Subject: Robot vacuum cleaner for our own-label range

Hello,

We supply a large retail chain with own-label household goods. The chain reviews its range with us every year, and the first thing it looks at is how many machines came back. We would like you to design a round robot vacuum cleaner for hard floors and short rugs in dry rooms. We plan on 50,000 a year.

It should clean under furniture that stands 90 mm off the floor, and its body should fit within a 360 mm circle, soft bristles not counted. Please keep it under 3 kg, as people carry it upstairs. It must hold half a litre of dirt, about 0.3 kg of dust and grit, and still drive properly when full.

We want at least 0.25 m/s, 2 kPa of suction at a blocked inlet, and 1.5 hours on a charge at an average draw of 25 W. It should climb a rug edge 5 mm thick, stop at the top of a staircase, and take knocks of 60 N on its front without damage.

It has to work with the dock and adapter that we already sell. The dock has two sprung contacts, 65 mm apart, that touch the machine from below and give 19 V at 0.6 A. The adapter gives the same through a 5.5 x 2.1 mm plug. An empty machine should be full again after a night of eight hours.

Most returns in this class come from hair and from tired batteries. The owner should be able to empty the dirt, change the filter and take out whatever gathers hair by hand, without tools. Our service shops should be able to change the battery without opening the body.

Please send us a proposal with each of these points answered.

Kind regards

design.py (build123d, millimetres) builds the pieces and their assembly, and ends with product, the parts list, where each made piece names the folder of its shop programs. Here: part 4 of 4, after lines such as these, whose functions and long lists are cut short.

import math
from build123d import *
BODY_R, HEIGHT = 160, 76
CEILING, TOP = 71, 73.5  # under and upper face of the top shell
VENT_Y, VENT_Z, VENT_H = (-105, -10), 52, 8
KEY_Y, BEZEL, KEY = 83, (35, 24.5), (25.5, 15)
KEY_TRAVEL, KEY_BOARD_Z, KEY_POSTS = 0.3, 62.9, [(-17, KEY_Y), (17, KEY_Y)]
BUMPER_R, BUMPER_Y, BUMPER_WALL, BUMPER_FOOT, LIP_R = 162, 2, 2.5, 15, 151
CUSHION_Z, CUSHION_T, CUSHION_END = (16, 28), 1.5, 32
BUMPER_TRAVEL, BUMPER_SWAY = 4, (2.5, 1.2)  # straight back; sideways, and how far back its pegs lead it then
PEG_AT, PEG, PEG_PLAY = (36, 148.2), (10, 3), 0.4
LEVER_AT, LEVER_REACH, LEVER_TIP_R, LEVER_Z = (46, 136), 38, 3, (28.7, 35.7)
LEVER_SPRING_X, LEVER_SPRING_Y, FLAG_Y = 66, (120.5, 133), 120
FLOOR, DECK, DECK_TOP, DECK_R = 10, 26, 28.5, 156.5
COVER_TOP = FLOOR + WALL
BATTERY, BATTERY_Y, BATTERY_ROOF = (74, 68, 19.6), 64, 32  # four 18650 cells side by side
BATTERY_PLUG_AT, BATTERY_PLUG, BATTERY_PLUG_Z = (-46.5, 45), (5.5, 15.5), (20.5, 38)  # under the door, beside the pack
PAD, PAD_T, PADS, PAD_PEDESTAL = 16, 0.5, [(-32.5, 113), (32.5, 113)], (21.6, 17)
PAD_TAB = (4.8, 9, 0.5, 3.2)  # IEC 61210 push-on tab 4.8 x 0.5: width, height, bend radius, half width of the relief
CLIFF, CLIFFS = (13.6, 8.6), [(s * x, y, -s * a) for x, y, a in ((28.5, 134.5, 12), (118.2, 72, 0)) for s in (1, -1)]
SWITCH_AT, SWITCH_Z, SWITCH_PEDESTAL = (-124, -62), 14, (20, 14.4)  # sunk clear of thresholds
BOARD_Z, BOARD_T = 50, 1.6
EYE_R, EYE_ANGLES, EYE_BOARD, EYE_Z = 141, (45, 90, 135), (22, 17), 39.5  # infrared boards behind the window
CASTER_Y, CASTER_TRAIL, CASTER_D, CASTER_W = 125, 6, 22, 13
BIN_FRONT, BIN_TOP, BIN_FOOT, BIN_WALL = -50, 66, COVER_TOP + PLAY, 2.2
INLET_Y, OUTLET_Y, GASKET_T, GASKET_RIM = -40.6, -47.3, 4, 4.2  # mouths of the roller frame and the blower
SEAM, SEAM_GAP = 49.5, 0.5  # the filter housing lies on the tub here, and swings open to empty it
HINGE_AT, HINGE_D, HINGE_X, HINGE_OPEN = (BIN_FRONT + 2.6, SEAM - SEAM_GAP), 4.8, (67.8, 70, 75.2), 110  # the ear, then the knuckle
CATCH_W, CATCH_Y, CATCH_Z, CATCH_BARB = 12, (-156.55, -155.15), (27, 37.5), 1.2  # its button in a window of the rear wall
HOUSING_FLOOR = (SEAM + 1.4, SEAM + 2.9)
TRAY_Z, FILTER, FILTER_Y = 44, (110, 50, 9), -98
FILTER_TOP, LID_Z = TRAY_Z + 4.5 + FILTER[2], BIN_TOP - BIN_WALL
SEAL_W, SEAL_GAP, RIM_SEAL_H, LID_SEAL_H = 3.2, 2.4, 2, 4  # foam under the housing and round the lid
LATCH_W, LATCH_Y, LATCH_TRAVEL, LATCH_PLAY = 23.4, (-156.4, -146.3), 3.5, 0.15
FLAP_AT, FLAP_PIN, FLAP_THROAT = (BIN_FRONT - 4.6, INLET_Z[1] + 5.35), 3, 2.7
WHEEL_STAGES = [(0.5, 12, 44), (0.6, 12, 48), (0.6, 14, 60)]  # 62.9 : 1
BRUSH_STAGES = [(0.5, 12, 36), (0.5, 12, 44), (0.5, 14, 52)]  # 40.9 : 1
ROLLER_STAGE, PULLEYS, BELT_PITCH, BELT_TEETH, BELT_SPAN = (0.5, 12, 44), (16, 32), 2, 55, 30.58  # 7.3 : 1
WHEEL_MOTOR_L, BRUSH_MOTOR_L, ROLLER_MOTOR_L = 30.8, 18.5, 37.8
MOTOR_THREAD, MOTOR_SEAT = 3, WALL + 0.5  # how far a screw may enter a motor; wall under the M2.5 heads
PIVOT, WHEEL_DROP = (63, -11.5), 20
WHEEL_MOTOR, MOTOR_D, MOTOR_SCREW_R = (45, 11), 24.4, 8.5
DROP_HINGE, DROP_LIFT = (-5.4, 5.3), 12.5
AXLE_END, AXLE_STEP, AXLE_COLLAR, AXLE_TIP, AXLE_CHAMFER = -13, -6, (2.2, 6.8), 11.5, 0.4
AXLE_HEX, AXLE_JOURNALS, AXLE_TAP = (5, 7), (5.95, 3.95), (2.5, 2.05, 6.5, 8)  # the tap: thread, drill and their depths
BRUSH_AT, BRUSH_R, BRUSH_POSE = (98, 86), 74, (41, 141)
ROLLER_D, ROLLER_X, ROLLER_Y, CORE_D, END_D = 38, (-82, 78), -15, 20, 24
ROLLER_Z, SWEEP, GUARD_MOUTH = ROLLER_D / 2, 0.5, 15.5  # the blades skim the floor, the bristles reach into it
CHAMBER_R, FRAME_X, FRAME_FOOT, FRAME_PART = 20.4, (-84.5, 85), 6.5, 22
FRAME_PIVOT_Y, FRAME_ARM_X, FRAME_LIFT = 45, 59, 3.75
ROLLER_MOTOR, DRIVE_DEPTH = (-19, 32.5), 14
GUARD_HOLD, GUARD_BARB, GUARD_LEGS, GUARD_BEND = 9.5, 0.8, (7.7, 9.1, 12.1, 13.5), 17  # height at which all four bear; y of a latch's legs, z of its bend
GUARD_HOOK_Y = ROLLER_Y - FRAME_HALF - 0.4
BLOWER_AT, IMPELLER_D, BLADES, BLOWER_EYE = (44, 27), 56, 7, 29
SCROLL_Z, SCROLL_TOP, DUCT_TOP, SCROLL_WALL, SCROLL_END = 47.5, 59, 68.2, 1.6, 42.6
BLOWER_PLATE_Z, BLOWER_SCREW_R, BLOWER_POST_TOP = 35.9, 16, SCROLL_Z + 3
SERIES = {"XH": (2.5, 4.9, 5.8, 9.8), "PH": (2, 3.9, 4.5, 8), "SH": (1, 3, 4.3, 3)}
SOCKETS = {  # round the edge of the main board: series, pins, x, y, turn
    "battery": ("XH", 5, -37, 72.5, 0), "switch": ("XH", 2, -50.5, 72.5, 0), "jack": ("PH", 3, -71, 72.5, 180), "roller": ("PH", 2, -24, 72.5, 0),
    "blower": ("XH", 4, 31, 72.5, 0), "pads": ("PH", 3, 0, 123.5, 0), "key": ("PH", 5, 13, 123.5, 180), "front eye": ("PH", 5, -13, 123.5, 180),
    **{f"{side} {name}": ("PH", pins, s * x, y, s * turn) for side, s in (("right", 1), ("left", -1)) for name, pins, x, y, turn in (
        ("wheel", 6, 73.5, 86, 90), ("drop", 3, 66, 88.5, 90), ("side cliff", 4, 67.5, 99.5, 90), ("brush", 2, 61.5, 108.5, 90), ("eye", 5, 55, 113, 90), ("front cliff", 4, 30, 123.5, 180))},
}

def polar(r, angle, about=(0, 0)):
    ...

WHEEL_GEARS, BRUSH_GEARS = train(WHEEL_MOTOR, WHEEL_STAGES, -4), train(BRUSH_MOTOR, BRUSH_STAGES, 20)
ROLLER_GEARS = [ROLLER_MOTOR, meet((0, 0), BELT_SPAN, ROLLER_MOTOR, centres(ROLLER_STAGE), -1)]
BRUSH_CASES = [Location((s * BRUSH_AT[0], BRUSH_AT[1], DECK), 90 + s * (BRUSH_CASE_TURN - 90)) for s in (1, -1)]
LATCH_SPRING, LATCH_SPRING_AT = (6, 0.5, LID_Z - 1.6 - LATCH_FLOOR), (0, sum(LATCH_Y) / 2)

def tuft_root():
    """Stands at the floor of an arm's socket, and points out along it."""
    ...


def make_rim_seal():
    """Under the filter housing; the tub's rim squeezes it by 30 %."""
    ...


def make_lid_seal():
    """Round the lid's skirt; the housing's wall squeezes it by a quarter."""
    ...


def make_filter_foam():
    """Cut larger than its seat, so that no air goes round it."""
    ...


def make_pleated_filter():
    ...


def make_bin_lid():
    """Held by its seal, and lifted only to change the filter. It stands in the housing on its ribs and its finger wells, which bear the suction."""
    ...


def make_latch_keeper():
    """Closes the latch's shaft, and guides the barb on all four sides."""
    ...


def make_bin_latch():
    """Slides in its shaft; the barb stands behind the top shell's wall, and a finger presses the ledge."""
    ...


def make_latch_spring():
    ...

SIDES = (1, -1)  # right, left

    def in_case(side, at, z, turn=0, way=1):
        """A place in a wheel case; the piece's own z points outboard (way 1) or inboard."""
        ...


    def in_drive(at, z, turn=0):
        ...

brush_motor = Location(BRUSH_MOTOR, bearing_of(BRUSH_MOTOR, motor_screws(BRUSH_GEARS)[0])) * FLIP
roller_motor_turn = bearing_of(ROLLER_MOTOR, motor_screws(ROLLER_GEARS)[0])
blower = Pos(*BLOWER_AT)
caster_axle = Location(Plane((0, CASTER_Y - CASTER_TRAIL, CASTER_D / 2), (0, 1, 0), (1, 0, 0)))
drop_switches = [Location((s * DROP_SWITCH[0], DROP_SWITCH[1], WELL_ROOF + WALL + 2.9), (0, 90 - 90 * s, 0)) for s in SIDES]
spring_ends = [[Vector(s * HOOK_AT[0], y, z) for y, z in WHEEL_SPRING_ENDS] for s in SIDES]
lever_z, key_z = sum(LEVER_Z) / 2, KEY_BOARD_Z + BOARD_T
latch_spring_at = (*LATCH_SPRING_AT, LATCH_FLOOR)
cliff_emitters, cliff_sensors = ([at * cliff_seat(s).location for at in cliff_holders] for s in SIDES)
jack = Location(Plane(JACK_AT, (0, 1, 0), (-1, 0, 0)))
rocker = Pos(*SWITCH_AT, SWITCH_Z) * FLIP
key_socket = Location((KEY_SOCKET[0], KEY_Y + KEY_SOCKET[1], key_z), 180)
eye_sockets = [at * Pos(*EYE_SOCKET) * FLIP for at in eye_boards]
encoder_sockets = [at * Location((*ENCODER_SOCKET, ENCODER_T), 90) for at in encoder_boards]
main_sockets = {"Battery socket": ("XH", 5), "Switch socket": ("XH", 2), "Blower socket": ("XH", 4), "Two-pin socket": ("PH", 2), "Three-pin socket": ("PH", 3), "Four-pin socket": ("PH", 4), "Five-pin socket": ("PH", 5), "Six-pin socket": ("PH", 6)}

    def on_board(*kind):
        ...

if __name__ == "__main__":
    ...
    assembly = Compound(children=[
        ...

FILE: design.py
        Pos(0, FILTER_Y, TRAY_Z + 1.5) * make_filter_foam(),  # Filter foam-1
        Pos(0, FILTER_Y, TRAY_Z + 4.5) * make_pleated_filter(),  # Pleated filter-1
        Pos() * make_bin_latch(),  # Bin latch-1
        Pos(*latch_spring_at) * make_latch_spring(),  # Latch spring-1
        Pos() * make_latch_keeper(),  # Latch keeper-1
        Pos() * make_bin_lid(),  # Bin lid-1

        Pos(0, 0, HOUSING_FLOOR[0] - RIM_SEAL_H) * make_rim_seal(),  # Rim seal-1
        Pos(0, 0, LID_Z - LID_SEAL_H) * make_lid_seal(),  # Lid seal-1
    ])

    UP, DOWN, AHEAD, BEHIND, RIGHT, LEFT = [0, 0, 1], [0, 0, -1], [0, 1, 0], [0, -1, 0], [1, 0, 0], [-1, 0, 0]
    WHITE, BLACK, GREY, NATURAL = "white plastic", "black plastic", "grey plastic", "#e8e4d6 plastic"

    def made(name, material, finish, folder=None, **more):
        return {name: {"folder": folder or name.lower().replace(" ", "_"), "material": material, "finish": finish, **more}}

    def bought(what, *names, **more):
        return {name: {"bought": what, **more} for name in names}

    def unit(what, material, *parts):
        return {name: {"bought": what, "material": material, "finish": finish, "grams": grams, **dict(*more)} for name, finish, grams, *more in parts}

    def tapped(d, pitch, r):
        return {"threads": [{"male": False, "d": d, "pitch": pitch, "from": [x, 0, 0], "to": [x, 0, -MOTOR_THREAD]} for x in (r, -r)]}

    def locking(d, pitch, length, *names):
        return bought(f"pan head screw ISO 7045 M{d} x {length} with nylon locking patch DIN 267-28", *names, material="steel", finish="zinc steel",
                      threads=[{"male": True, "d": d, "pitch": pitch, "from": [0, 0, 0], "to": [0, 0, -length]}])

    def copies(name, count, first=1):
        return [f"{name}-{k}" for k in range(first, first + count)]

    def ones(*names, n=1):
        return [f"{name}-{n}" for name in names]

    def put(names, way=None, travel=30, **more):
        return {"put": [names] if isinstance(names, str) else names, **({"from": way, "travel": travel} if way else {}), **more}

    def group(name, *steps):
        return {"group": name, "steps": list(steps)}

    def hinge(name, on, at, axis, **more):
        return {"name": name, "type": "hinge", "on": on, "moves": name, "at": list(at), "axis": axis, **more}

    def slide(name, on, at, axis, travel, **more):
        return {"name": name, "type": "slide", "on": on, "moves": name, "at": list(at), "axis": axis, "range": [0, travel], **more}

    def meshes(joints, gears, stages):
        """Each gear of a train follows the next, back from the output that the controller drives."""
        return [{"follows": joints[k], "drive": joints[k + 1], "ratio": -wheel / pinion, "between": gears[k:k + 2]} for k, (_, pinion, wheel) in enumerate(stages)]

    pieces = {
        **made("Chassis", "PC-ABS", BLACK), **made("Top shell", "PC-ABS", WHITE), **made("Top disc", "PC", "#cfd0ce paint"),
        **made("Vent strip", "ABS", BLACK), **made("Bezel", "ABS", "chrome"), **made("Key", "PC", WHITE),
        **made("Bottom cover", "PC-ABS", BLACK), **made("Battery door", "PC-ABS", BLACK), **made("Charging pad", "steel DC01", "nickel"),
        **made("Cliff lens", "PC", "clear"), **made("Cliff holder", "ABS", BLACK), **made("Counterweight", "mild steel S235", "zinc steel"),
        **made("Bumper", "PC-ABS", WHITE), **made("Window", "PC", "#202022 plastic"),
        **made("Cushion", "rubber EPDM", "black rubber"), **made("Retainer", "ABS", BLACK),
        **made("Right lever", "acetal (POM)", BLACK), **made("Left lever", "acetal (POM)", BLACK), **made("Lever spring", "stainless steel 304", "stainless steel"),
        **made("Caster fork", "acetal (POM)", BLACK), **made("Caster stem", "cold-heading steel C10C", "zinc steel"), **made("Caster roller", "PA6", WHITE),
        **{k: v for side in ("Right", "Left") for part in ("case", "cover") for k, v in made(f"{side} wheel {part}", "PA6-GF30", BLACK).items()},
        **made("Wheel pinion", "acetal (POM)", NATURAL, "motor_pinion"), **made("Brush pinion", "acetal (POM)", NATURAL, "motor_pinion"),
        **made("First wheel gear", "PA6", NATURAL), **made("Second wheel gear", "acetal (POM)", WHITE), **made("Axle gear", "PA6", NATURAL),
        **made("Wheel axle", "cold-heading steel C10C", "zinc steel", threads=[{"male": False, "d": 2.5, "pitch": 0.45, "from": [0, 0, AXLE_END], "to": [0, 0, AXLE_END + AXLE_TAP[2]]}]),
        **made("Wheel hub", "ABS", BLACK), **made("Tyre", "TPU", "dark grey rubber"), **made("Wheel spring", "spring steel", "steel"),
        **made("Brush case", "acetal (POM)", BLACK), **made("Brush lid", "PA6-GF30", BLACK), **made("First brush gear", "PA6", NATURAL),
        **made("Second brush gear", "acetal (POM)", WHITE), **made("Brush output gear", "PA6", NATURAL), **made("Felt washer", "felt", "grey felt"), **made("Brush hub", "PP", BLACK),
        **made("Roller frame", "ABS", BLACK), **made("Roller guard", "ABS", GREY), **made("Scraper", "rubber EPDM", "black rubber"),
        **made("Drive housing", "PA6-GF30", BLACK), **made("Drive plate", "galvanised steel DX51D", "zinc steel"), **made("Roller pinion", "acetal (POM)", NATURAL),
        **made("Idler", "PA6", NATURAL), **made("Roller pulley", "acetal (POM)", WHITE), **made("Roller core", "ABS", GREY), **made("Roller blade", "rubber EPDM", "orange rubber"),
        **made("Roller drive end", "PA6", GREY), **made("Roller idle end", "PA6", GREY), **made("Roller cap", "acetal (POM)", WHITE),
        **made("Scroll", "ABS", GREY), **made("Impeller", "PA6-GF30", BLACK), **made("Impeller shroud", "PA6-GF30", BLACK), **made("Inlet duct", "ABS", GREY), **made("Duct lid", "ABS", GREY),
        **made("Exhaust duct", "ABS", "dark grey plastic"), **made("Inlet bellows", "silicone", "dark grey rubber", flexible=True),
        **made("Outlet gasket", "foam", "black foam"), **made("Blower pad", "foam", "black foam"),
        **made("Bin", "PC", "#1a1a1c plastic"), **made("Bin lid", "PC", "#1a1a1c plastic"), **made("Bin flap", "PP", GREY), **made("Filter housing", "PC", "#1a1a1c plastic"),
        **made("Latch keeper", "PC", "#1a1a1c plastic"), **made("Rim seal", "foam", "black foam"), **made("Lid seal", "foam", "black foam"),
        **made("Filter foam", "foam", "grey foam"), **made("Bin latch", "acetal (POM)", BLACK), **made("Latch spring", "stainless steel 304", "stainless steel"),
        **{k: v for board in ("Main", "Key", "Infrared", "Encoder") for k, v in made(f"{board} board", "FR4", "green").items()},
        **bought("TAPPING 2.9x9.5", "Top screw", "Cover screw", "Door screw", "Board screw", "Exhaust screw"),
        **bought("TAPPING 2.2x6.5", "Key board screw", "Brush screw", "Brush lid screw", "Drive plate screw", "Blower motor screw", "Scroll screw"),
        **bought("TAPPING 2.2x9.5", "Retainer screw", "Case screw", "Drive housing screw"), **bought("TAPPING 2.2x19", "Brush case screw"), **bought("TAPPING 2.9x19", "Counterweight screw"),
        **locking(2.5, 0.45, 5, "Wheel motor screw", "Roller motor screw"), **locking(2.5, 0.45, 6, "Wheel screw"), **locking(2, 0.4, 4, "Brush motor screw"),
        **bought("flange-head screw for plastics 2.5 x 7", "Lever screw", "Blower screw", material="steel", finish="zinc steel", grams=0.7, threads=[{"male": True, "d": 2.5, "pitch": -1.1, "from": [0, 0, 0], "to": [0, 0, -7]}]),
        **bought("ISO2338 2x12", "Wheel gear pin", "Brush gear pin"), **bought("ISO2338 2x18", "Caster pin"), **bought("ISO2338 4x35", "Pivot pin"),
        **unit("ground pin 3 x 16, knurled at one end", "steel", ("Idler pin", "steel", 0.9)), **unit("hinge pin 2 x 8, knurled at one end", "stainless steel", ("Hinge pin", "stainless steel", 0.2)),
        **bought("DIN6799 3.2", "Caster clip"), **bought("BEARING 688", "Bearing inner ring", "Bearing outer ring"),
        **bought("JACK 5.5x2.1", "Charging jack"), **bought("ISO4035 M8x1", "Jack nut"),
        **unit("panel-lock connector with latching plug, 5 pins, 2.5 pitch, 3 A a pin", "pa66", ("Battery connector", BLACK, 1.8)),
        **unit("sintered bronze bush 6 x 10 x 6", "sintered bronze", ("Inner bush", "bronze", 2)),
        **unit("sintered bronze bush 4 x 8 x 4", "sintered bronze", ("Outer bush", "bronze", 1)),
        **unit("brushed DC motor 370, 12 V 2 W, 6000 rpm, through shaft with knurled ends", "steel", ("Wheel motor", "zinc steel", 50, tapped(2.5, 0.45, MOTOR_SCREW_R)), ("Wheel motor shaft", "steel", 1.1)),
        **unit("brushed DC motor 310, 12 V 1 W, 7000 rpm, knurled shaft", "steel", ("Brush motor", "zinc steel", 28, tapped(2, 0.4, MOTOR_SCREW_R)), ("Brush motor shaft", "steel", 0.6)),
        **unit("small brushed DC motor 385, 12 V, 9500 rpm, knurled shaft", "steel", ("Roller motor", "zinc steel", 74, tapped(2.5, 0.45, 8)), ("Roller motor shaft", "steel", 1.5)),
        **unit("brushless blower motor with ball bearings, knurled shaft, driver board, PWM input and speed output, 14.4 V 20 W, 16000 rpm with the inlet open, 20000 rpm with it blocked, supply limited to 1.4 A", "steel", ("Blower motor", "green", 24), ("Blower rotor", "zinc steel", 11)),
        **unit("plastic-bonded ring magnet 9 x 2 x 3, 6 poles round its rim", "ferrite in PA12", ("Encoder magnet", "dark grey", 0.9)),
        **unit("lithium-ion battery pack 4S1P 18650, 14.4 V 3200 mAh, with protection and thermistor", "cells in a PVC sleeve", ("Battery", "blue plastic", 200)),
        **unit("snap-in mini rocker switch KCD11, 1-pole, 3 A", "pa66", ("Main switch", BLACK, 1.4), ("Main switch rocker", BLACK, 0.5)),
        **unit("tactile switch 6 x 6 x 4.3, 1.6 N", "pa66", ("Key switch", BLACK, 0.2), ("Key switch plunger", BLACK, 0.03)),
        **unit("lever microswitch 12.8 x 5.8, 3 A", "pbt", ("Drop switch", BLACK, 0.5), ("Drop switch lever", "stainless steel", 0.1)),
        **{name: {"bought": f"JST {series} socket with plug, {pins} pins", "material": "pa66", "finish": WHITE, "grams": 0.05 * pins * SERIES[series][0]}
           for name, (series, pins) in {**main_sockets, "Key socket": ("SH", 4), "Infrared socket": ("SH", 5), "Encoder socket": ("SH", 6)}.items()},
        **unit("slotted light barrier ITR9608", "pc", ("Light barrier", BLACK, 0.7)),
        **unit("infrared LED 3 mm, 940 nm, 20 degrees, 1.2 V 0.025 W", "epoxy", ("Cliff emitter", "clear", 0.1)),
        **unit("phototransistor 3 mm, 940 nm, with daylight filter", "epoxy", ("Cliff sensor", BLACK, 0.1)),
        **unit("timing belt round-tooth 2 mm, 6 wide, endless, 110 long, 55 teeth", "rubber", ("Belt", "black rubber", 0.8, {"flexible": True})),
        **unit("rubber damping grommet 11 x 5.6", "rubber", ("Blower damper", "black rubber", 0.4)),
        **unit("bundle of nylon bristles 0.2, 3 across", "nylon bristles", ("Tuft", BLACK, 0.35, {"flexible": True})),
        **unit("nylon strip brush, T-back 3.4, 156 long", "nylon bristles", ("Bristle strip", BLACK, 2, {"flexible": True})),
        **unit("pleated HEPA filter 110 x 50 x 9, with foam edge seal", "filter paper", ("Pleated filter", "white paper", 9)),
    }
    bodies = {
        "chassis": ["Chassis-1"],
        "bumper": [*ones("Bumper", "Window", "Cushion", "Retainer"), *copies("Retainer screw", 4)],
        "key": ones("Key", "Key switch plunger"), "main switch": ["Main switch rocker-1"],
        "caster": ones("Caster fork", "Caster stem", "Caster clip", "Caster pin"), "caster roller": ["Caster roller-1"],
        "roller frame": [*ones("Roller frame", "Roller guard", "Scraper", "Drive housing", "Drive plate", "Roller motor", "Idler pin", "Belt", "Bearing outer ring", "Roller cap"),
                         *copies("Drive housing screw", 2), *copies("Drive plate screw", 3), *copies("Roller motor screw", 2)],
        "roller": [*ones("Roller core", "Roller drive end", "Roller idle end", "Roller pulley", "Bearing inner ring"), *copies("Roller blade", 2), *copies("Bristle strip", 2)],
        "idler": ["Idler-1"], "roller rotor": ones("Roller motor shaft", "Roller pinion"),
        "blower": ones("Blower rotor", "Impeller", "Impeller shroud"),
        "bin": ["Bin-1", *copies("Hinge pin", 2)],
        "filter housing": ones("Filter housing", "Rim seal", "Filter foam", "Pleated filter", "Bin lid", "Lid seal", "Latch spring", "Latch keeper"),
        "bin latch": ["Bin latch-1"], "bin flap": ["Bin flap-1"],
    }
    BIN_OUT, CATCH_TURN = 150, 6
    limbs = [{"name": "bin catch", "of": "Filter housing-1", "box": [[-CATCH_W, CATCH_Y[0] - 2, CATCH_Z[0] - 1], [CATCH_W, CATCH_Y[1] + 1, SEAM - 0.2]],
              "at": [0, sum(CATCH_Y) / 2, SEAM], "axis": RIGHT, "range": [0, CATCH_TURN]}]
    joints = [
        slide("bumper", "chassis", (0, PEG_AT[1], DECK), BEHIND, BUMPER_TRAVEL),  # it also sways and yaws in the ways of its pegs
        slide("key", "chassis", (0, KEY_Y, TOP), DOWN, KEY_TRAVEL),
        hinge("main switch", "chassis", (*SWITCH_AT, SWITCH_Z - 0.75), AHEAD, range=[0, 22], holds_by=ones("Main switch", "Main switch rocker")),
        hinge("caster", "chassis", (0, CASTER_Y, DECK), UP),
        hinge("caster roller", "caster", caster_axle.position, RIGHT),
        hinge("roller frame", "chassis", (0, FRAME_PIVOT_Y, FRAME_PART), LEFT, range=[0, FRAME_LIFT]),
        hinge("roller", "roller frame", (0, ROLLER_Y, ROLLER_Z), LEFT),  # it sweeps rearward, up the scraper
        hinge("idler", "roller frame", in_drive(ROLLER_GEARS[1], 8).position, LEFT),
        hinge("roller rotor", "roller frame", in_drive(ROLLER_MOTOR, 0).position, LEFT),
        hinge("blower", "chassis", (*BLOWER_AT, SCROLL_Z), UP),
        slide("bin", "chassis", (0, -100, COVER_TOP), BEHIND, BIN_OUT, comes_out=True, after={"bin latch": LATCH_TRAVEL}),
        hinge("filter housing", "bin", (0, *HINGE_AT), LEFT, range=[0, HINGE_OPEN], holds_by="hand", after={"bin latch": LATCH_TRAVEL, "bin": BIN_OUT, "bin catch": CATCH_TURN}),
        slide("bin latch", "filter housing", latch_spring_at, DOWN, LATCH_TRAVEL),
        hinge("bin flap", "bin", (0, *FLAP_AT), LEFT, range=[0, 80], holds_by="load"),
    ]
    stops = [
        {"joint": "bumper", "at": 0, "between": ones("Retainer", "Chassis")}, {"joint": "bumper", "at": BUMPER_TRAVEL, "between": ones("Bumper", "Chassis")},
        {"joint": "key", "at": 0, "between": ones("Key", "Bezel")}, {"joint": "key", "at": KEY_TRAVEL, "between": ones("Key switch plunger", "Key switch")},
        {"joint": "roller frame", "at": 0, "between": ones("Roller frame", "Bottom cover")}, {"joint": "roller frame", "at": FRAME_LIFT, "between": ones("Roller frame", "Chassis")},
        {"joint": "bin", "at": 0, "between": ones("Bin", "Chassis")},
        {"joint": "bin latch", "at": 0, "between": ones("Bin latch", "Latch keeper")}, {"joint": "bin latch", "at": LATCH_TRAVEL, "between": ones("Bin latch", "Filter housing")},
        *[{"joint": "filter housing", "at": at, "between": ones("Filter housing", "Bin")} for at in (0, HINGE_OPEN)],
    ]
    couples = [
        {"follows": "idler", "drive": "roller", "between": ones("Idler", "Roller pulley"), "belt": "Belt-1"},
        *meshes(["roller rotor", "idler"], ones("Roller pinion", "Idler"), [ROLLER_STAGE]),
    ]
    joins = [[*ones(a, b), how] for a, b, how in [
        ("Top disc", "Top shell", "glue"), ("Bezel", "Top disc", "glue"), ("Key switch", "Key board", "solder"), ("Key socket", "Key board", "solder"), ("Key", "Key switch plunger", "rests"), ("Main switch", "Chassis", "snap"),
        ("Window", "Bumper", "glue"), ("Cushion", "Bumper", "glue"), ("Caster stem", "Caster fork", "press"), ("Caster pin", "Caster fork", "snap"), ("Caster clip", "Caster stem", "snap"),
        ("Roller guard", "Roller frame", "snap"), ("Scraper", "Roller guard", "glue"), ("Inlet bellows", "Roller frame", "snap"), ("Idler pin", "Drive housing", "press"),
        ("Bearing outer ring", "Drive housing", "press"), ("Bearing inner ring", "Roller pulley", "press"), ("Roller pinion", "Roller motor shaft", "press"),
        ("Roller drive end", "Roller core", "glue"), ("Roller idle end", "Roller core", "glue"), ("Battery connector", "Chassis", "snap"),
        ("Impeller", "Blower rotor", "press"), ("Impeller shroud", "Impeller", "weld"), ("Duct lid", "Inlet duct", "weld"), ("Outlet gasket", "Inlet duct", "glue"), ("Blower pad", "Inlet duct", "glue"),
        ("Latch keeper", "Filter housing", "weld"), ("Rim seal", "Filter housing", "glue"), ("Lid seal", "Bin lid", "glue"), ("Lid seal", "Filter housing", "press"),
        ("Bin flap", "Bin", "snap"), ("Filter housing", "Bin", "snap"), ("Roller cap", "Roller idle end", "snap")]]
    for n in range(1, 5):
        lens, holder, *eyes = ones("Cliff lens", "Cliff holder", "Cliff emitter", "Cliff sensor", n=n)
        joins += [[lens, "Chassis-1", "press"], [holder, lens, "press"], *[[eye, holder, "glue"] for eye in eyes]]
    board_sockets = [copy for name, kind in main_sockets.items() for copy in copies(name, len(on_board(*kind)))]
    joins += [[copy, "Main board-1", "solder"] for copy in board_sockets] + [[*ones("Infrared socket", "Infrared board", n=n), "solder"] for n in (1, 2, 3)]
    followers, drives, modules, brush_drives, brushes = [], [], [], [], []
    springs = [{"copy": "Latch spring-1", "from": ["filter housing", list(latch_spring_at)], "to": ["bin latch", [*latch_spring_at[:2], latch_spring_at[2] + LATCH_SPRING[2]]]}]

    for n, (s, side) in enumerate(zip(SIDES, ("right", "left")), 1):
        out, inward = [s, 0, 0], [-s, 0, 0]
        own = lambda *names: ones(*names, n=n)
        some = lambda name, each: copies(name, each, (n - 1) * each + 1)
        case, cover, lever = (f"{side.title()} {part}-1" for part in ("wheel case", "wheel cover", "lever"))
        arm, drop, feeler = f"{side} arm", f"{side} drop switch", f"{side} lever"
        wheel_train = [f"{side} wheel rotor", f"{side} wheel gear 1", f"{side} wheel gear 2", f"{side} wheel"]
        brush_train = [f"{side} brush rotor", f"{side} brush gear 1", f"{side} brush gear 2", f"{side} brush"]
        bodies |= {
            arm: [case, cover, *own("Wheel motor", "Encoder board", "Encoder socket", "Inner bush", "Outer bush"), *some("Case screw", 4), *some("Wheel motor screw", 2), *some("Wheel gear pin", 2)],
            **dict(zip(wheel_train, [own("Wheel motor shaft", "Wheel pinion", "Encoder magnet"), own("First wheel gear"), own("Second wheel gear"), own("Wheel axle", "Axle gear", "Wheel hub", "Tyre", "Wheel screw")])),
            **dict(zip(brush_train, [own("Brush motor shaft", "Brush pinion"), own("First brush gear"), own("Second brush gear"), [*own("Brush output gear", "Brush hub", "Brush screw"), *some("Tuft", 3)]])),
            drop: own("Drop switch lever"), feeler: [lever],
        }
        joints += [
            hinge(arm, "chassis", in_case(s, PIVOT, -10).position, RIGHT, range=[0, WHEEL_DROP], lifted=True, after={brush_train[-1]: 60}),  # the wheel drops at any angle of the brush, and bends a tuft aside
            *[hinge(name, arm, in_case(s, at, 4).position, LEFT) for name, at in zip(wheel_train, WHEEL_GEARS)],
            *[hinge(name, "chassis", (BRUSH_CASES[n - 1] * Pos(*at, -5)).position, [0, 0, s]) for name, at in zip(brush_train, BRUSH_GEARS)],
            hinge(drop, "chassis", (drop_switches[n - 1] * Pos(*DROP_HINGE)).position, [0, 0, -s], range=[0, 10.5]),
            hinge(feeler, "chassis", (s * LEVER_AT[0], LEVER_AT[1], lever_z), [0, 0, -s], range=[0, 7]),
        ]
        stops += [{"joint": arm, "at": at, "between": [case, "Chassis-1"]} for at in (0, WHEEL_DROP)]
        couples += meshes(wheel_train, own("Wheel pinion", "First wheel gear", "Second wheel gear", "Axle gear"), WHEEL_STAGES)
        couples += meshes(brush_train, own("Brush pinion", "First brush gear", "Second brush gear", "Brush output gear"), BRUSH_STAGES)
        followers += [{"joint": feeler, "between": [lever, "Bumper-1"], "toward": -1}, {"joint": drop, "between": [*own("Drop switch lever"), case], "toward": -1}]
        springs += [
            {"copy": f"Wheel spring-{n}", "from": ["chassis", list(spring_ends[n - 1][0])], "to": [arm, list(spring_ends[n - 1][1])]},
            {"copy": f"Lever spring-{n}", "from": ["chassis", [s * LEVER_SPRING_X, LEVER_SPRING_Y[0], lever_z]], "to": [feeler, [s * LEVER_SPRING_X, LEVER_SPRING_Y[1], lever_z]]},
        ]
        drives += [
            {"joint": wheel_train[-1], "by": own("Wheel motor", "Wheel motor shaft"), "rated": 0.11, "peak": 0.3, "speed": 510, "brake": False},
            {"joint": brush_train[-1], "by": own("Brush motor", "Brush motor shaft"), "rated": 0.027, "peak": 0.08, "speed": 900, "brake": False},
        ]
        joins += [[*own(a, b), how] for a, b, how in [
            ("Wheel pinion", "Wheel motor shaft", "press"), ("Encoder magnet", "Wheel motor shaft", "press"), ("Encoder board", "Wheel motor", "solder"), ("Encoder socket", "Encoder board", "solder"), ("Tyre", "Wheel hub", "overmould"),
            ("Brush pinion", "Brush motor shaft", "press"), ("Felt washer", "Brush lid", "glue")]]
        joins += [[f"{a}-{n}", b, how] for a, b, how in [
            ("Inner bush", case, "press"), ("Outer bush", cover, "press"), ("Pivot pin", "Chassis-1", "snap"), ("Hinge pin", "Bin-1", "press"),
            ("Vent strip", "Top shell-1", "glue"), ("Charging pad", "Chassis-1", "glue"), ("Light barrier", "Main board-1", "solder")]]
        joins += [[pin, case, "press"] for pin in some("Wheel gear pin", 2)] + [[pin, f"Brush case-{n}", "press"] for pin in some("Brush gear pin", 2)]
        joins += [[tuft, f"Brush hub-{n}", "overmould"] for tuft in some("Tuft", 3)]
        modules += [
            group(f"{side} module", put(case), put(own("Inner bush"), out), put(own("Wheel motor", "Wheel motor shaft"), inward), put(some("Wheel motor screw", 2), out),
                  put(own("Wheel pinion"), out), put(some("Wheel gear pin", 2), out), put(own("Wheel axle"), out, 40), put(own("Axle gear"), out),
                  put(own("First wheel gear"), out), put(own("Second wheel gear"), out),
                  group(f"{side} cover", put(cover), put(own("Outer bush"), inward)), put(f"@{side} cover", out), put(some("Case screw", 4), out),
                  put(own("Encoder board"), inward), put(own("Encoder socket"), inward), put(own("Encoder magnet"), inward),
                  group(f"{side} tyre", put(own("Wheel hub")), put(own("Tyre"), in_place="poured")), put(f"@{side} tyre", inward, 45), put(own("Wheel screw"), inward),
                  put(own("Pivot pin"), inward, 36)),
            put(f"@{side} module", DOWN, 70), put(own("Drop switch", "Drop switch lever"), UP), put(own("Wheel spring"), UP),
        ]
        brush_drives += [
            group(f"{side} brush drive", put(own("Brush case")), put(own("Brush motor", "Brush motor shaft"), UP), put(some("Brush motor screw", 2), DOWN), put(own("Brush pinion"), DOWN),
                  put(some("Brush gear pin", 2), DOWN), put(own("First brush gear"), DOWN), put(own("Brush output gear"), DOWN), put(own("Second brush gear"), DOWN),
                  put(own("Brush lid"), DOWN), put(own("Brush lid screw"), DOWN), put(own("Felt washer"), DOWN)),
            put(f"@{side} brush drive", DOWN, 45), put(some("Brush case screw", 3), DOWN),
            put(lever, UP), put(own("Lever screw"), UP), put(own("Lever spring"), UP),
        ]
        tufts = [put(tuft, list(tuft_root().z_dir.rotate(Axis.Z, BRUSH_POSE[n - 1] + 120 * k))) for k, tuft in enumerate(some("Tuft", 3))]
        brushes += [group(f"{side} tufts", put(own("Brush hub")), *tufts), put(f"@{side} tufts", DOWN), put(own("Brush screw"), DOWN)]

    drives += [
        {"joint": "roller", "by": ones("Roller motor", "Roller motor shaft"), "rated": 0.05, "peak": 0.13, "speed": 6600, "brake": False},
        {"joint": "blower", "by": ones("Blower motor", "Blower rotor"), "rated": 0.009, "peak": 0.015, "speed": 96000, "brake": False},
    ]
    cliffs = []
    for n, seats in enumerate(zip(cliff_emitters, cliff_sensors), 1):
        eyes = [put(eye, list(-Plane(seat).z_dir), 10) for eye, seat in zip(ones("Cliff emitter", "Cliff sensor", n=n), seats)]
        cliffs += [group(f"cliff {n}", put(f"Cliff lens-{n}"), group(f"holder {n}", put(f"Cliff holder-{n}"), *eyes), put(f"@holder {n}", UP)), put(f"@cliff {n}", DOWN)]
    order = [  # all that has a lead is in the chassis, and is plugged into the main board, before the top goes on; the bottom cover carries none
        put("Chassis-1"), put("Battery connector-1", DOWN), put(copies("Charging pad", 2), DOWN), put(ones("Main switch", "Main switch rocker"), DOWN),
        put("Charging jack-1", LEFT), put("Jack nut-1", RIGHT, 12), *cliffs, *modules, *brush_drives,
        group("swivel", put("Caster fork-1"), put("Caster stem-1", DOWN, 40), group("caster wheel", put("Caster roller-1"), put("Caster pin-1", RIGHT)), put("@caster wheel", DOWN)),
        put("@swivel", DOWN, 40), put("Caster clip-1", LEFT, 8), put("Counterweight-1", UP), put(copies("Counterweight screw", 2), UP),
        group("roller drive", put("Drive housing-1"), put(ones("Bearing outer ring", "Bearing inner ring"), LEFT), put(ones("Roller motor", "Roller motor shaft"), RIGHT),
              put(copies("Roller motor screw", 2), LEFT), put("Roller pinion-1", LEFT), put("Idler pin-1", LEFT), put("Idler-1", LEFT),
              group("belt", put("Roller pulley-1"), put("Belt-1", RIGHT)), put("@belt", LEFT), put("Drive plate-1", LEFT), put(copies("Drive plate screw", 3), LEFT)),
        group("roller unit", put("Roller frame-1"), put("@roller drive", LEFT, 50), put(copies("Drive housing screw", 2), RIGHT, 12), put("Inlet bellows-1", BEHIND)),
        put("@roller unit", DOWN, 70),
        put("Exhaust duct-1", UP, 50), put(copies("Exhaust screw", 2), UP, 50),
        group("fan", put("Scroll-1"), put(ones("Blower motor", "Blower rotor"), DOWN), put(copies("Blower motor screw", 3), DOWN),
              group("impeller", put("Impeller-1"), put("Impeller shroud-1", UP)), put("@impeller", UP), put(copies("Blower damper", 2), UP),
              group("duct", put("Inlet duct-1"), put("Duct lid-1", UP), put("Outlet gasket-1", BEHIND), put("Blower pad-1", DOWN)), put("@duct", UP), put(copies("Scroll screw", 3), UP)),
        put("@fan", UP, 45), put(copies("Blower screw", 2), UP),
        group("controller", put("Main board-1"), put(copies("Light barrier", 2), DOWN), put(board_sockets, UP)), put("@controller", UP), put(copies("Board screw", 4), UP),
        *[step for n, a in enumerate(EYE_ANGLES, 1) for step in (group(f"eye {n}", put(f"Infrared board-{n}"), put(f"Infrared socket-{n}", [*polar(-1, a), 0])), put(f"@eye {n}", UP))],
        group("top", put("Top shell-1"), put("Vent strip-1", LEFT), put("Vent strip-2", RIGHT), put("Top disc-1", UP), put("Bezel-1", UP), put("Key-1", DOWN),
              group("keypad", put("Key board-1"), put(ones("Key switch", "Key switch plunger"), UP), put("Key socket-1", UP)), put("@keypad", DOWN), put(copies("Key board screw", 2), DOWN)),
        put("@top", UP, 60), put(copies("Top screw", 6), DOWN, 60),
        put("Bottom cover-1", DOWN, 40), put(copies("Cover screw", 6), DOWN),
        group("fender", put("Bumper-1"), put("Window-1", AHEAD, 150), put("Cushion-1", AHEAD, 150)), put("@fender", AHEAD, 170), put("Retainer-1", DOWN), put(copies("Retainer screw", 4), DOWN),
        put("Battery-1", DOWN, 35), put("Battery door-1", DOWN), put(copies("Door screw", 2), DOWN),
        group("brush bar", put("Roller core-1"), put(copies("Roller blade", 2) + copies("Bristle strip", 2), RIGHT, 160), put("Roller drive end-1", LEFT), put("Roller idle end-1", RIGHT), put("Roller cap-1", RIGHT)),
        put("@brush bar", path=[[2.9, 0, 0], [0, 0, -45]]),
        group("guard", put("Roller guard-1"), put("Scraper-1", DOWN)),
        put("@guard", turn={"at": [0, GUARD_HOOK_Y, GUARD_HOLD], "axis": LEFT, "angle": 17}, path=[[0, -1.8, 0], [0, 0, -30]]),
        *brushes,
        group("filters", put("Filter housing-1"), put("Rim seal-1", DOWN), put("Latch spring-1", UP), put("Bin latch-1", UP), put("Latch keeper-1", UP),
              put("Filter foam-1", UP), put("Pleated filter-1", UP), group("lid", put("Bin lid-1"), put("Lid seal-1", DOWN)), put("@lid", UP)),
        group("dust bin", put("Bin-1"), put("Bin flap-1", UP, 50), put("@filters", UP, 40), put("Hinge pin-1", RIGHT, 10), put("Hinge pin-2", LEFT, 10)),
        put("@dust bin", BEHIND, 120),  # the top shell rides over the latch's ramp, and it clicks in
    ]

    WIRE_COLOURS, PACK_COLOURS, CHARGE_COLOURS = ("red", "black", "yellow", "white", "green", "blue"), ("red", "red", "yellow", "black", "black"), (None, "black", "red")

    def harness(socket, d, terminals, leaves, *way, body="chassis", first=0, colours=WIRE_COLOURS):
        """A wire from each terminal, bundled along the points of its way, and down into its pin of a socket on the main board."""
        series, pins, x, y, turn = SOCKETS[socket]
        pitch, *_, high = SERIES[series]
        top = Location((x, y, BOARD_Z + BOARD_T + high), turn)
        points = [Vector(*point) for point in (terminals[0], *way, top.position)]
        headings = [((b - a).normalized() + (c - b).normalized()).normalized() for a, b, c in zip(points, points[1:], points[2:])]
        spread, wires = (0.52 * d / math.sin(math.pi / len(terminals)) if terminals[1:] else 0), []
        for pin, start in enumerate(terminals, first):
            strand = Pos(*polar(spread, 360 * pin / len(terminals)))
            between_ends = [["chassis", list((Plane(at, to.cross(Vector(0.1, 0, 1)), to).location * strand).position), list(to)] for at, to in zip(points[1:], headings)]
            end = (top * Pos((pin - (pins - 1) / 2) * pitch, -0.55)).position
            wires.append({"d": d, "finish": f"{colours[pin]} plastic",
                          "through": [[body, list(start), list(Vector(*leaves).normalized())], *between_ends, ["chassis", list(end), DOWN]]})
        return wires

    def places(at, *points):
        return [(at * Pos(*point)).position for point in points]

    def plug(socket, pins):
        """Where the wires leave a side socket, and their heading."""
        return places(socket, *[(k - (pins - 1) / 2, -4.5, 1.5) for k in range(pins)]), -Plane(socket).y_dir

    def terminals(motor, d, length):
        """The ends of a motor's tabs, so far behind its front."""
        return places(motor, *[(s * d / 3, 0, -length) for s in SIDES])

    battery_pins = [(BATTERY_PLUG_AT[0], BATTERY_PLUG_AT[1] + SERIES["XH"][0] * k) for k in range(-2, 3)]
    # Rails: VBAT 14.4 V from the pack ("battery"), 2.3 A at full power and 5.2 A with every motor at its limit: two 3 A contacts and two wires a pole,
    #   a slow 5 A fuse, and a 45 A MOSFET to VM, whose gate the main switch works ("switch", 0.7 mA);
    #   19 V, 0.6 A from the dock ("pads") or adapter ("jack"), each behind its own diode, to a MAX1873 charger: 0.5 A up to 16.8 V, also with the controller dead;
    #   3.3 V, 0.3 A from a step-down converter, which VM or the 19 V feeds.
    # The 12 V motors are pulsed down from VM by the controller's timers.
    # Wheel motors: a DRV8870 bridge each (TIM3), which limits them to 0.5 A; a two-axis Hall latch each gives quadrature to TIM2 and TIM4 (both by "wheel").
    # Brush motors, 0.4 A at stall ("brush"), and roller motor, cut off at 2 A ("roller"): a low-side MOSFET each (TIM1), with diode and shunt.
    # Blower, 1.4 A: VM, PWM (TIM1) and speed signal to its own driver ("blower").
    # Cliff sensors ("cliff") and infrared boards ("eye") go to analogue inputs; drop switches ("drop"), key ("key") and the
    #   bumper's light barriers on the board to digital ones. There are no brakes; the main switch cuts every drive.
    cables = [
        *[{"d": 1.3, "finish": f"{PACK_COLOURS[k]} plastic", "through": [
            ["chassis", [0.5 - BATTERY[0] / 2, y - 5, 17.8], [-0.7, 0.2, -0.7]], ["chassis", [x + 4, y - 3, 14.6], [-0.75, 0.65, 0]], ["chassis", [x, y, BATTERY_PLUG_Z[0]], UP]]}
          for k, (x, y) in enumerate(battery_pins)],
        *harness("battery", 1.3, [(x, y, BATTERY_PLUG_Z[1]) for x, y in battery_pins], UP, (-41, 53, 56), (-37, 65, 68), colours=PACK_COLOURS),
        *harness("switch", 1.2, places(rocker, (0, 0, -16), (5, 0, -16)), UP, (-115, -57, 46), (-80, -38, 53), (-42, -20, 54), (-36, 18, 56), (-46, 52, 64), (-50, 65.5, 68)),
        *harness("jack", 1.2, places(jack, (-3.3, 0, -12), (-3.3, 0, -10)), BEHIND, (-133, -56, 43), (-125, -48, 55), (-80, -34, 58), (-44, -16, 60), (-40, 20, 62), (-62, 54, 64), (-71, 66, 66), first=1, colours=CHARGE_COLOURS),
        *harness("roller", 1.4, terminals(in_drive(ROLLER_MOTOR, 0, roller_motor_turn), 27.7, ROLLER_MOTOR_L + 5), RIGHT, (-28, 22, 51), (-23, 48, 60), (-24, 65.5, 66), body="roller frame"),
        *harness("blower", 1.1, places(blower * Rot(0, 0, -60), *[(-22, y, BLOWER_PLATE_Z + 1.6) for y in (-6.4, -4.8, -3.2, -1.6)]), (-1, 1.7, 0), (20, 58, 46), (20.5, 60, 59.5), (26, 66, 67)),
        *harness("key", 0.8, *plug(key_socket, 4), (5, 105, 67), (23, 104, 68), (31, 88, 67), (41, 80, 67), (50, 90, 66), (44, 108, 65), (22, 114, 65), (13.5, 119, 66)),  # a loop, to plug it in with the top shell held beside
        *harness("front eye", 0.8, *plug(eye_sockets[1], 5), (-9, 131.5, 67)),
    ]
    for n, (s, side) in enumerate(zip(SIDES, ("right", "left"))):
        def way(*points):
            return [(s * x, y, z) for x, y, z in points]

        front_cliff, side_cliff = ([leg for seats in (cliff_emitters, cliff_sensors) for leg in places(seats[k + n], (-1.27, 0, -4.5), (1.27, 0, -4.5))] for k in (0, 2))
        pad_x, pad_y = PADS[1]
        brush_tabs = terminals(BRUSH_CASES[n] * brush_motor, MOTOR_D, BRUSH_MOTOR_L + 2)[::-s]  # the right motor's leads are crossed: both brushes sweep inward
        cables += [
            *harness(f"{side} wheel", 0.8, *plug(encoder_sockets[n], 6), *way((91, 53, 64), (102, 57, 66.5), (106, 67, 67), (96, 76, 67), (80, 84, 66.5)), body=f"{side} arm"),  # a loop, which pays out as the wheel drops
            *harness(f"{side} drop", 1, places(drop_switches[n], (-5.08, -4.8, 0), (0, -4.8, 0)), (-s, -0.3, 0.3), *way((106, 26, 65), (94, 34, 64), (77, 56, 64), (67.5, 82, 65.5))),
            *harness(f"{side} brush", 1, brush_tabs, (s, 0.6, 0.55), *way((80, 112, 51), (79, 114, 60), (69, 111, 66))),
            *harness(f"{side} eye", 0.8, *plug(eye_sockets[2 * n], 5), *way(*([(85, 103, 68)] if s > 0 else [(93, 91, 66), (78, 101, 66.5)]), (62.5, 111.5, 67))),
            *harness(f"{side} side cliff", 0.8, side_cliff, UP, *way((CLIFFS[2][0] - 1, CLIFFS[2][1], 36), (98, 80, 58), (74.5, 95.5, 65.5))),
            *harness(f"{side} front cliff", 0.8, front_cliff, UP, *way((29, 135, 40), (29, 135.5, 58), (29.5, 129.5, 65.5))),
            *harness("pads", 1.2, way((pad_x - PAD / 2, pad_y, FLOOR + PAD_TAB[1] - 0.5)), UP,
                     *way((pad_x - 6.5, pad_y + 3, DECK + 2), (pad_x - 10, pad_y + 11, DECK_TOP + 3.5), (16, 130, 43), (6, 136, 56), (2, 130.5, 65.5)), first=2 - n, colours=CHARGE_COLOURS),
        ]
    spin = lambda turns: {"right brush": 360 * turns, "left brush": 360 * turns, "roller": 720 * turns, "blower": 1440 * turns}

    product = {
        "name": "Robot vacuum cleaner", "yearly": 50000,
        "pieces": pieces, "bodies": bodies, "joins": joins, "joints": joints, "stops": stops, "couples": couples, "followers": followers, "springs": springs, "drives": drives,
        "limbs": limbs, "bends": [ones("Inlet bellows", "Roller frame"), ones("Inlet bellows", "Bin")],
        "rolls": {"along": AHEAD, "wheels": [["right wheel", "Tyre-1"], ["left wheel", "Tyre-2"], ["caster roller", "Caster roller-1"]]},
        "tools": [{"on": "Bin-1", "at": [0, FILTER_Y, (BIN_FOOT + TRAY_Z) / 2], "payload_kg": 0.3}],  # half a litre of dust and grit
        "cables": cables, "order": order,
        "show": [
            {"move": {"key": KEY_TRAVEL}, "seconds": 0.3}, {"move": {"key": 0, "bin flap": 60, **spin(0.5)}, "seconds": 0.5},
            {"move": {"roll": 400, **spin(4)}, "seconds": 2, "steady": True}, {"move": {"bumper": BUMPER_TRAVEL, "roll": 404, **spin(4.5)}, "seconds": 0.3},
            {"move": {"bumper": 0, "roll": 250, "caster": 180, **spin(7), "bin flap": 0}, "seconds": 1.2},
            {"move": {"bin latch": LATCH_TRAVEL}, "seconds": 0.2}, {"move": {"bin": BIN_OUT}, "seconds": 0.6}, {"move": {"bin catch": CATCH_TURN}, "seconds": 0.1},
            {"move": {"filter housing": 80}, "seconds": 0.5}, {"move": {"filter housing": 0}, "seconds": 0.4}, {"move": {"bin catch": 0}, "seconds": 0.1},
            {"move": {"bin": 0}, "seconds": 0.6}, {"move": {"bin latch": 0}, "seconds": 0.2},
        ],
        "spec": {"size": [None, None, HEIGHT + 1.8], "grams": 2500, "volts": 14.4, "watts": 25, "run_hours": 1.5,
                 "loads": [{"on": "Bumper-1", "newtons": 60, "way": BEHIND, "at": [0, BUMPER_Y + BUMPER_R, sum(CUSHION_Z) / 2]},  # a knock at full speed
                           *[{"joint": f"{side} wheel", "newton_metres": 0.3} for side in ("right", "left")], {"joint": "roller", "newton_metres": 0.13}],
                 "flows": [  # from the roller to the filter, and from the filter through the blower to the vent
                     {"of": "air", "bar": 0.02, "in": [0, INLET_Y + 2, 30], "out": [0, FILTER_Y, TRAY_Z - 6], "open": {"bin flap": 60}, "bore": 10},
                     {"of": "air", "bar": 0.02, "in": [0, FILTER_Y, BIN_TOP - 5], "out": [135, -58, VENT_Z], "bore": 5}]},
    }
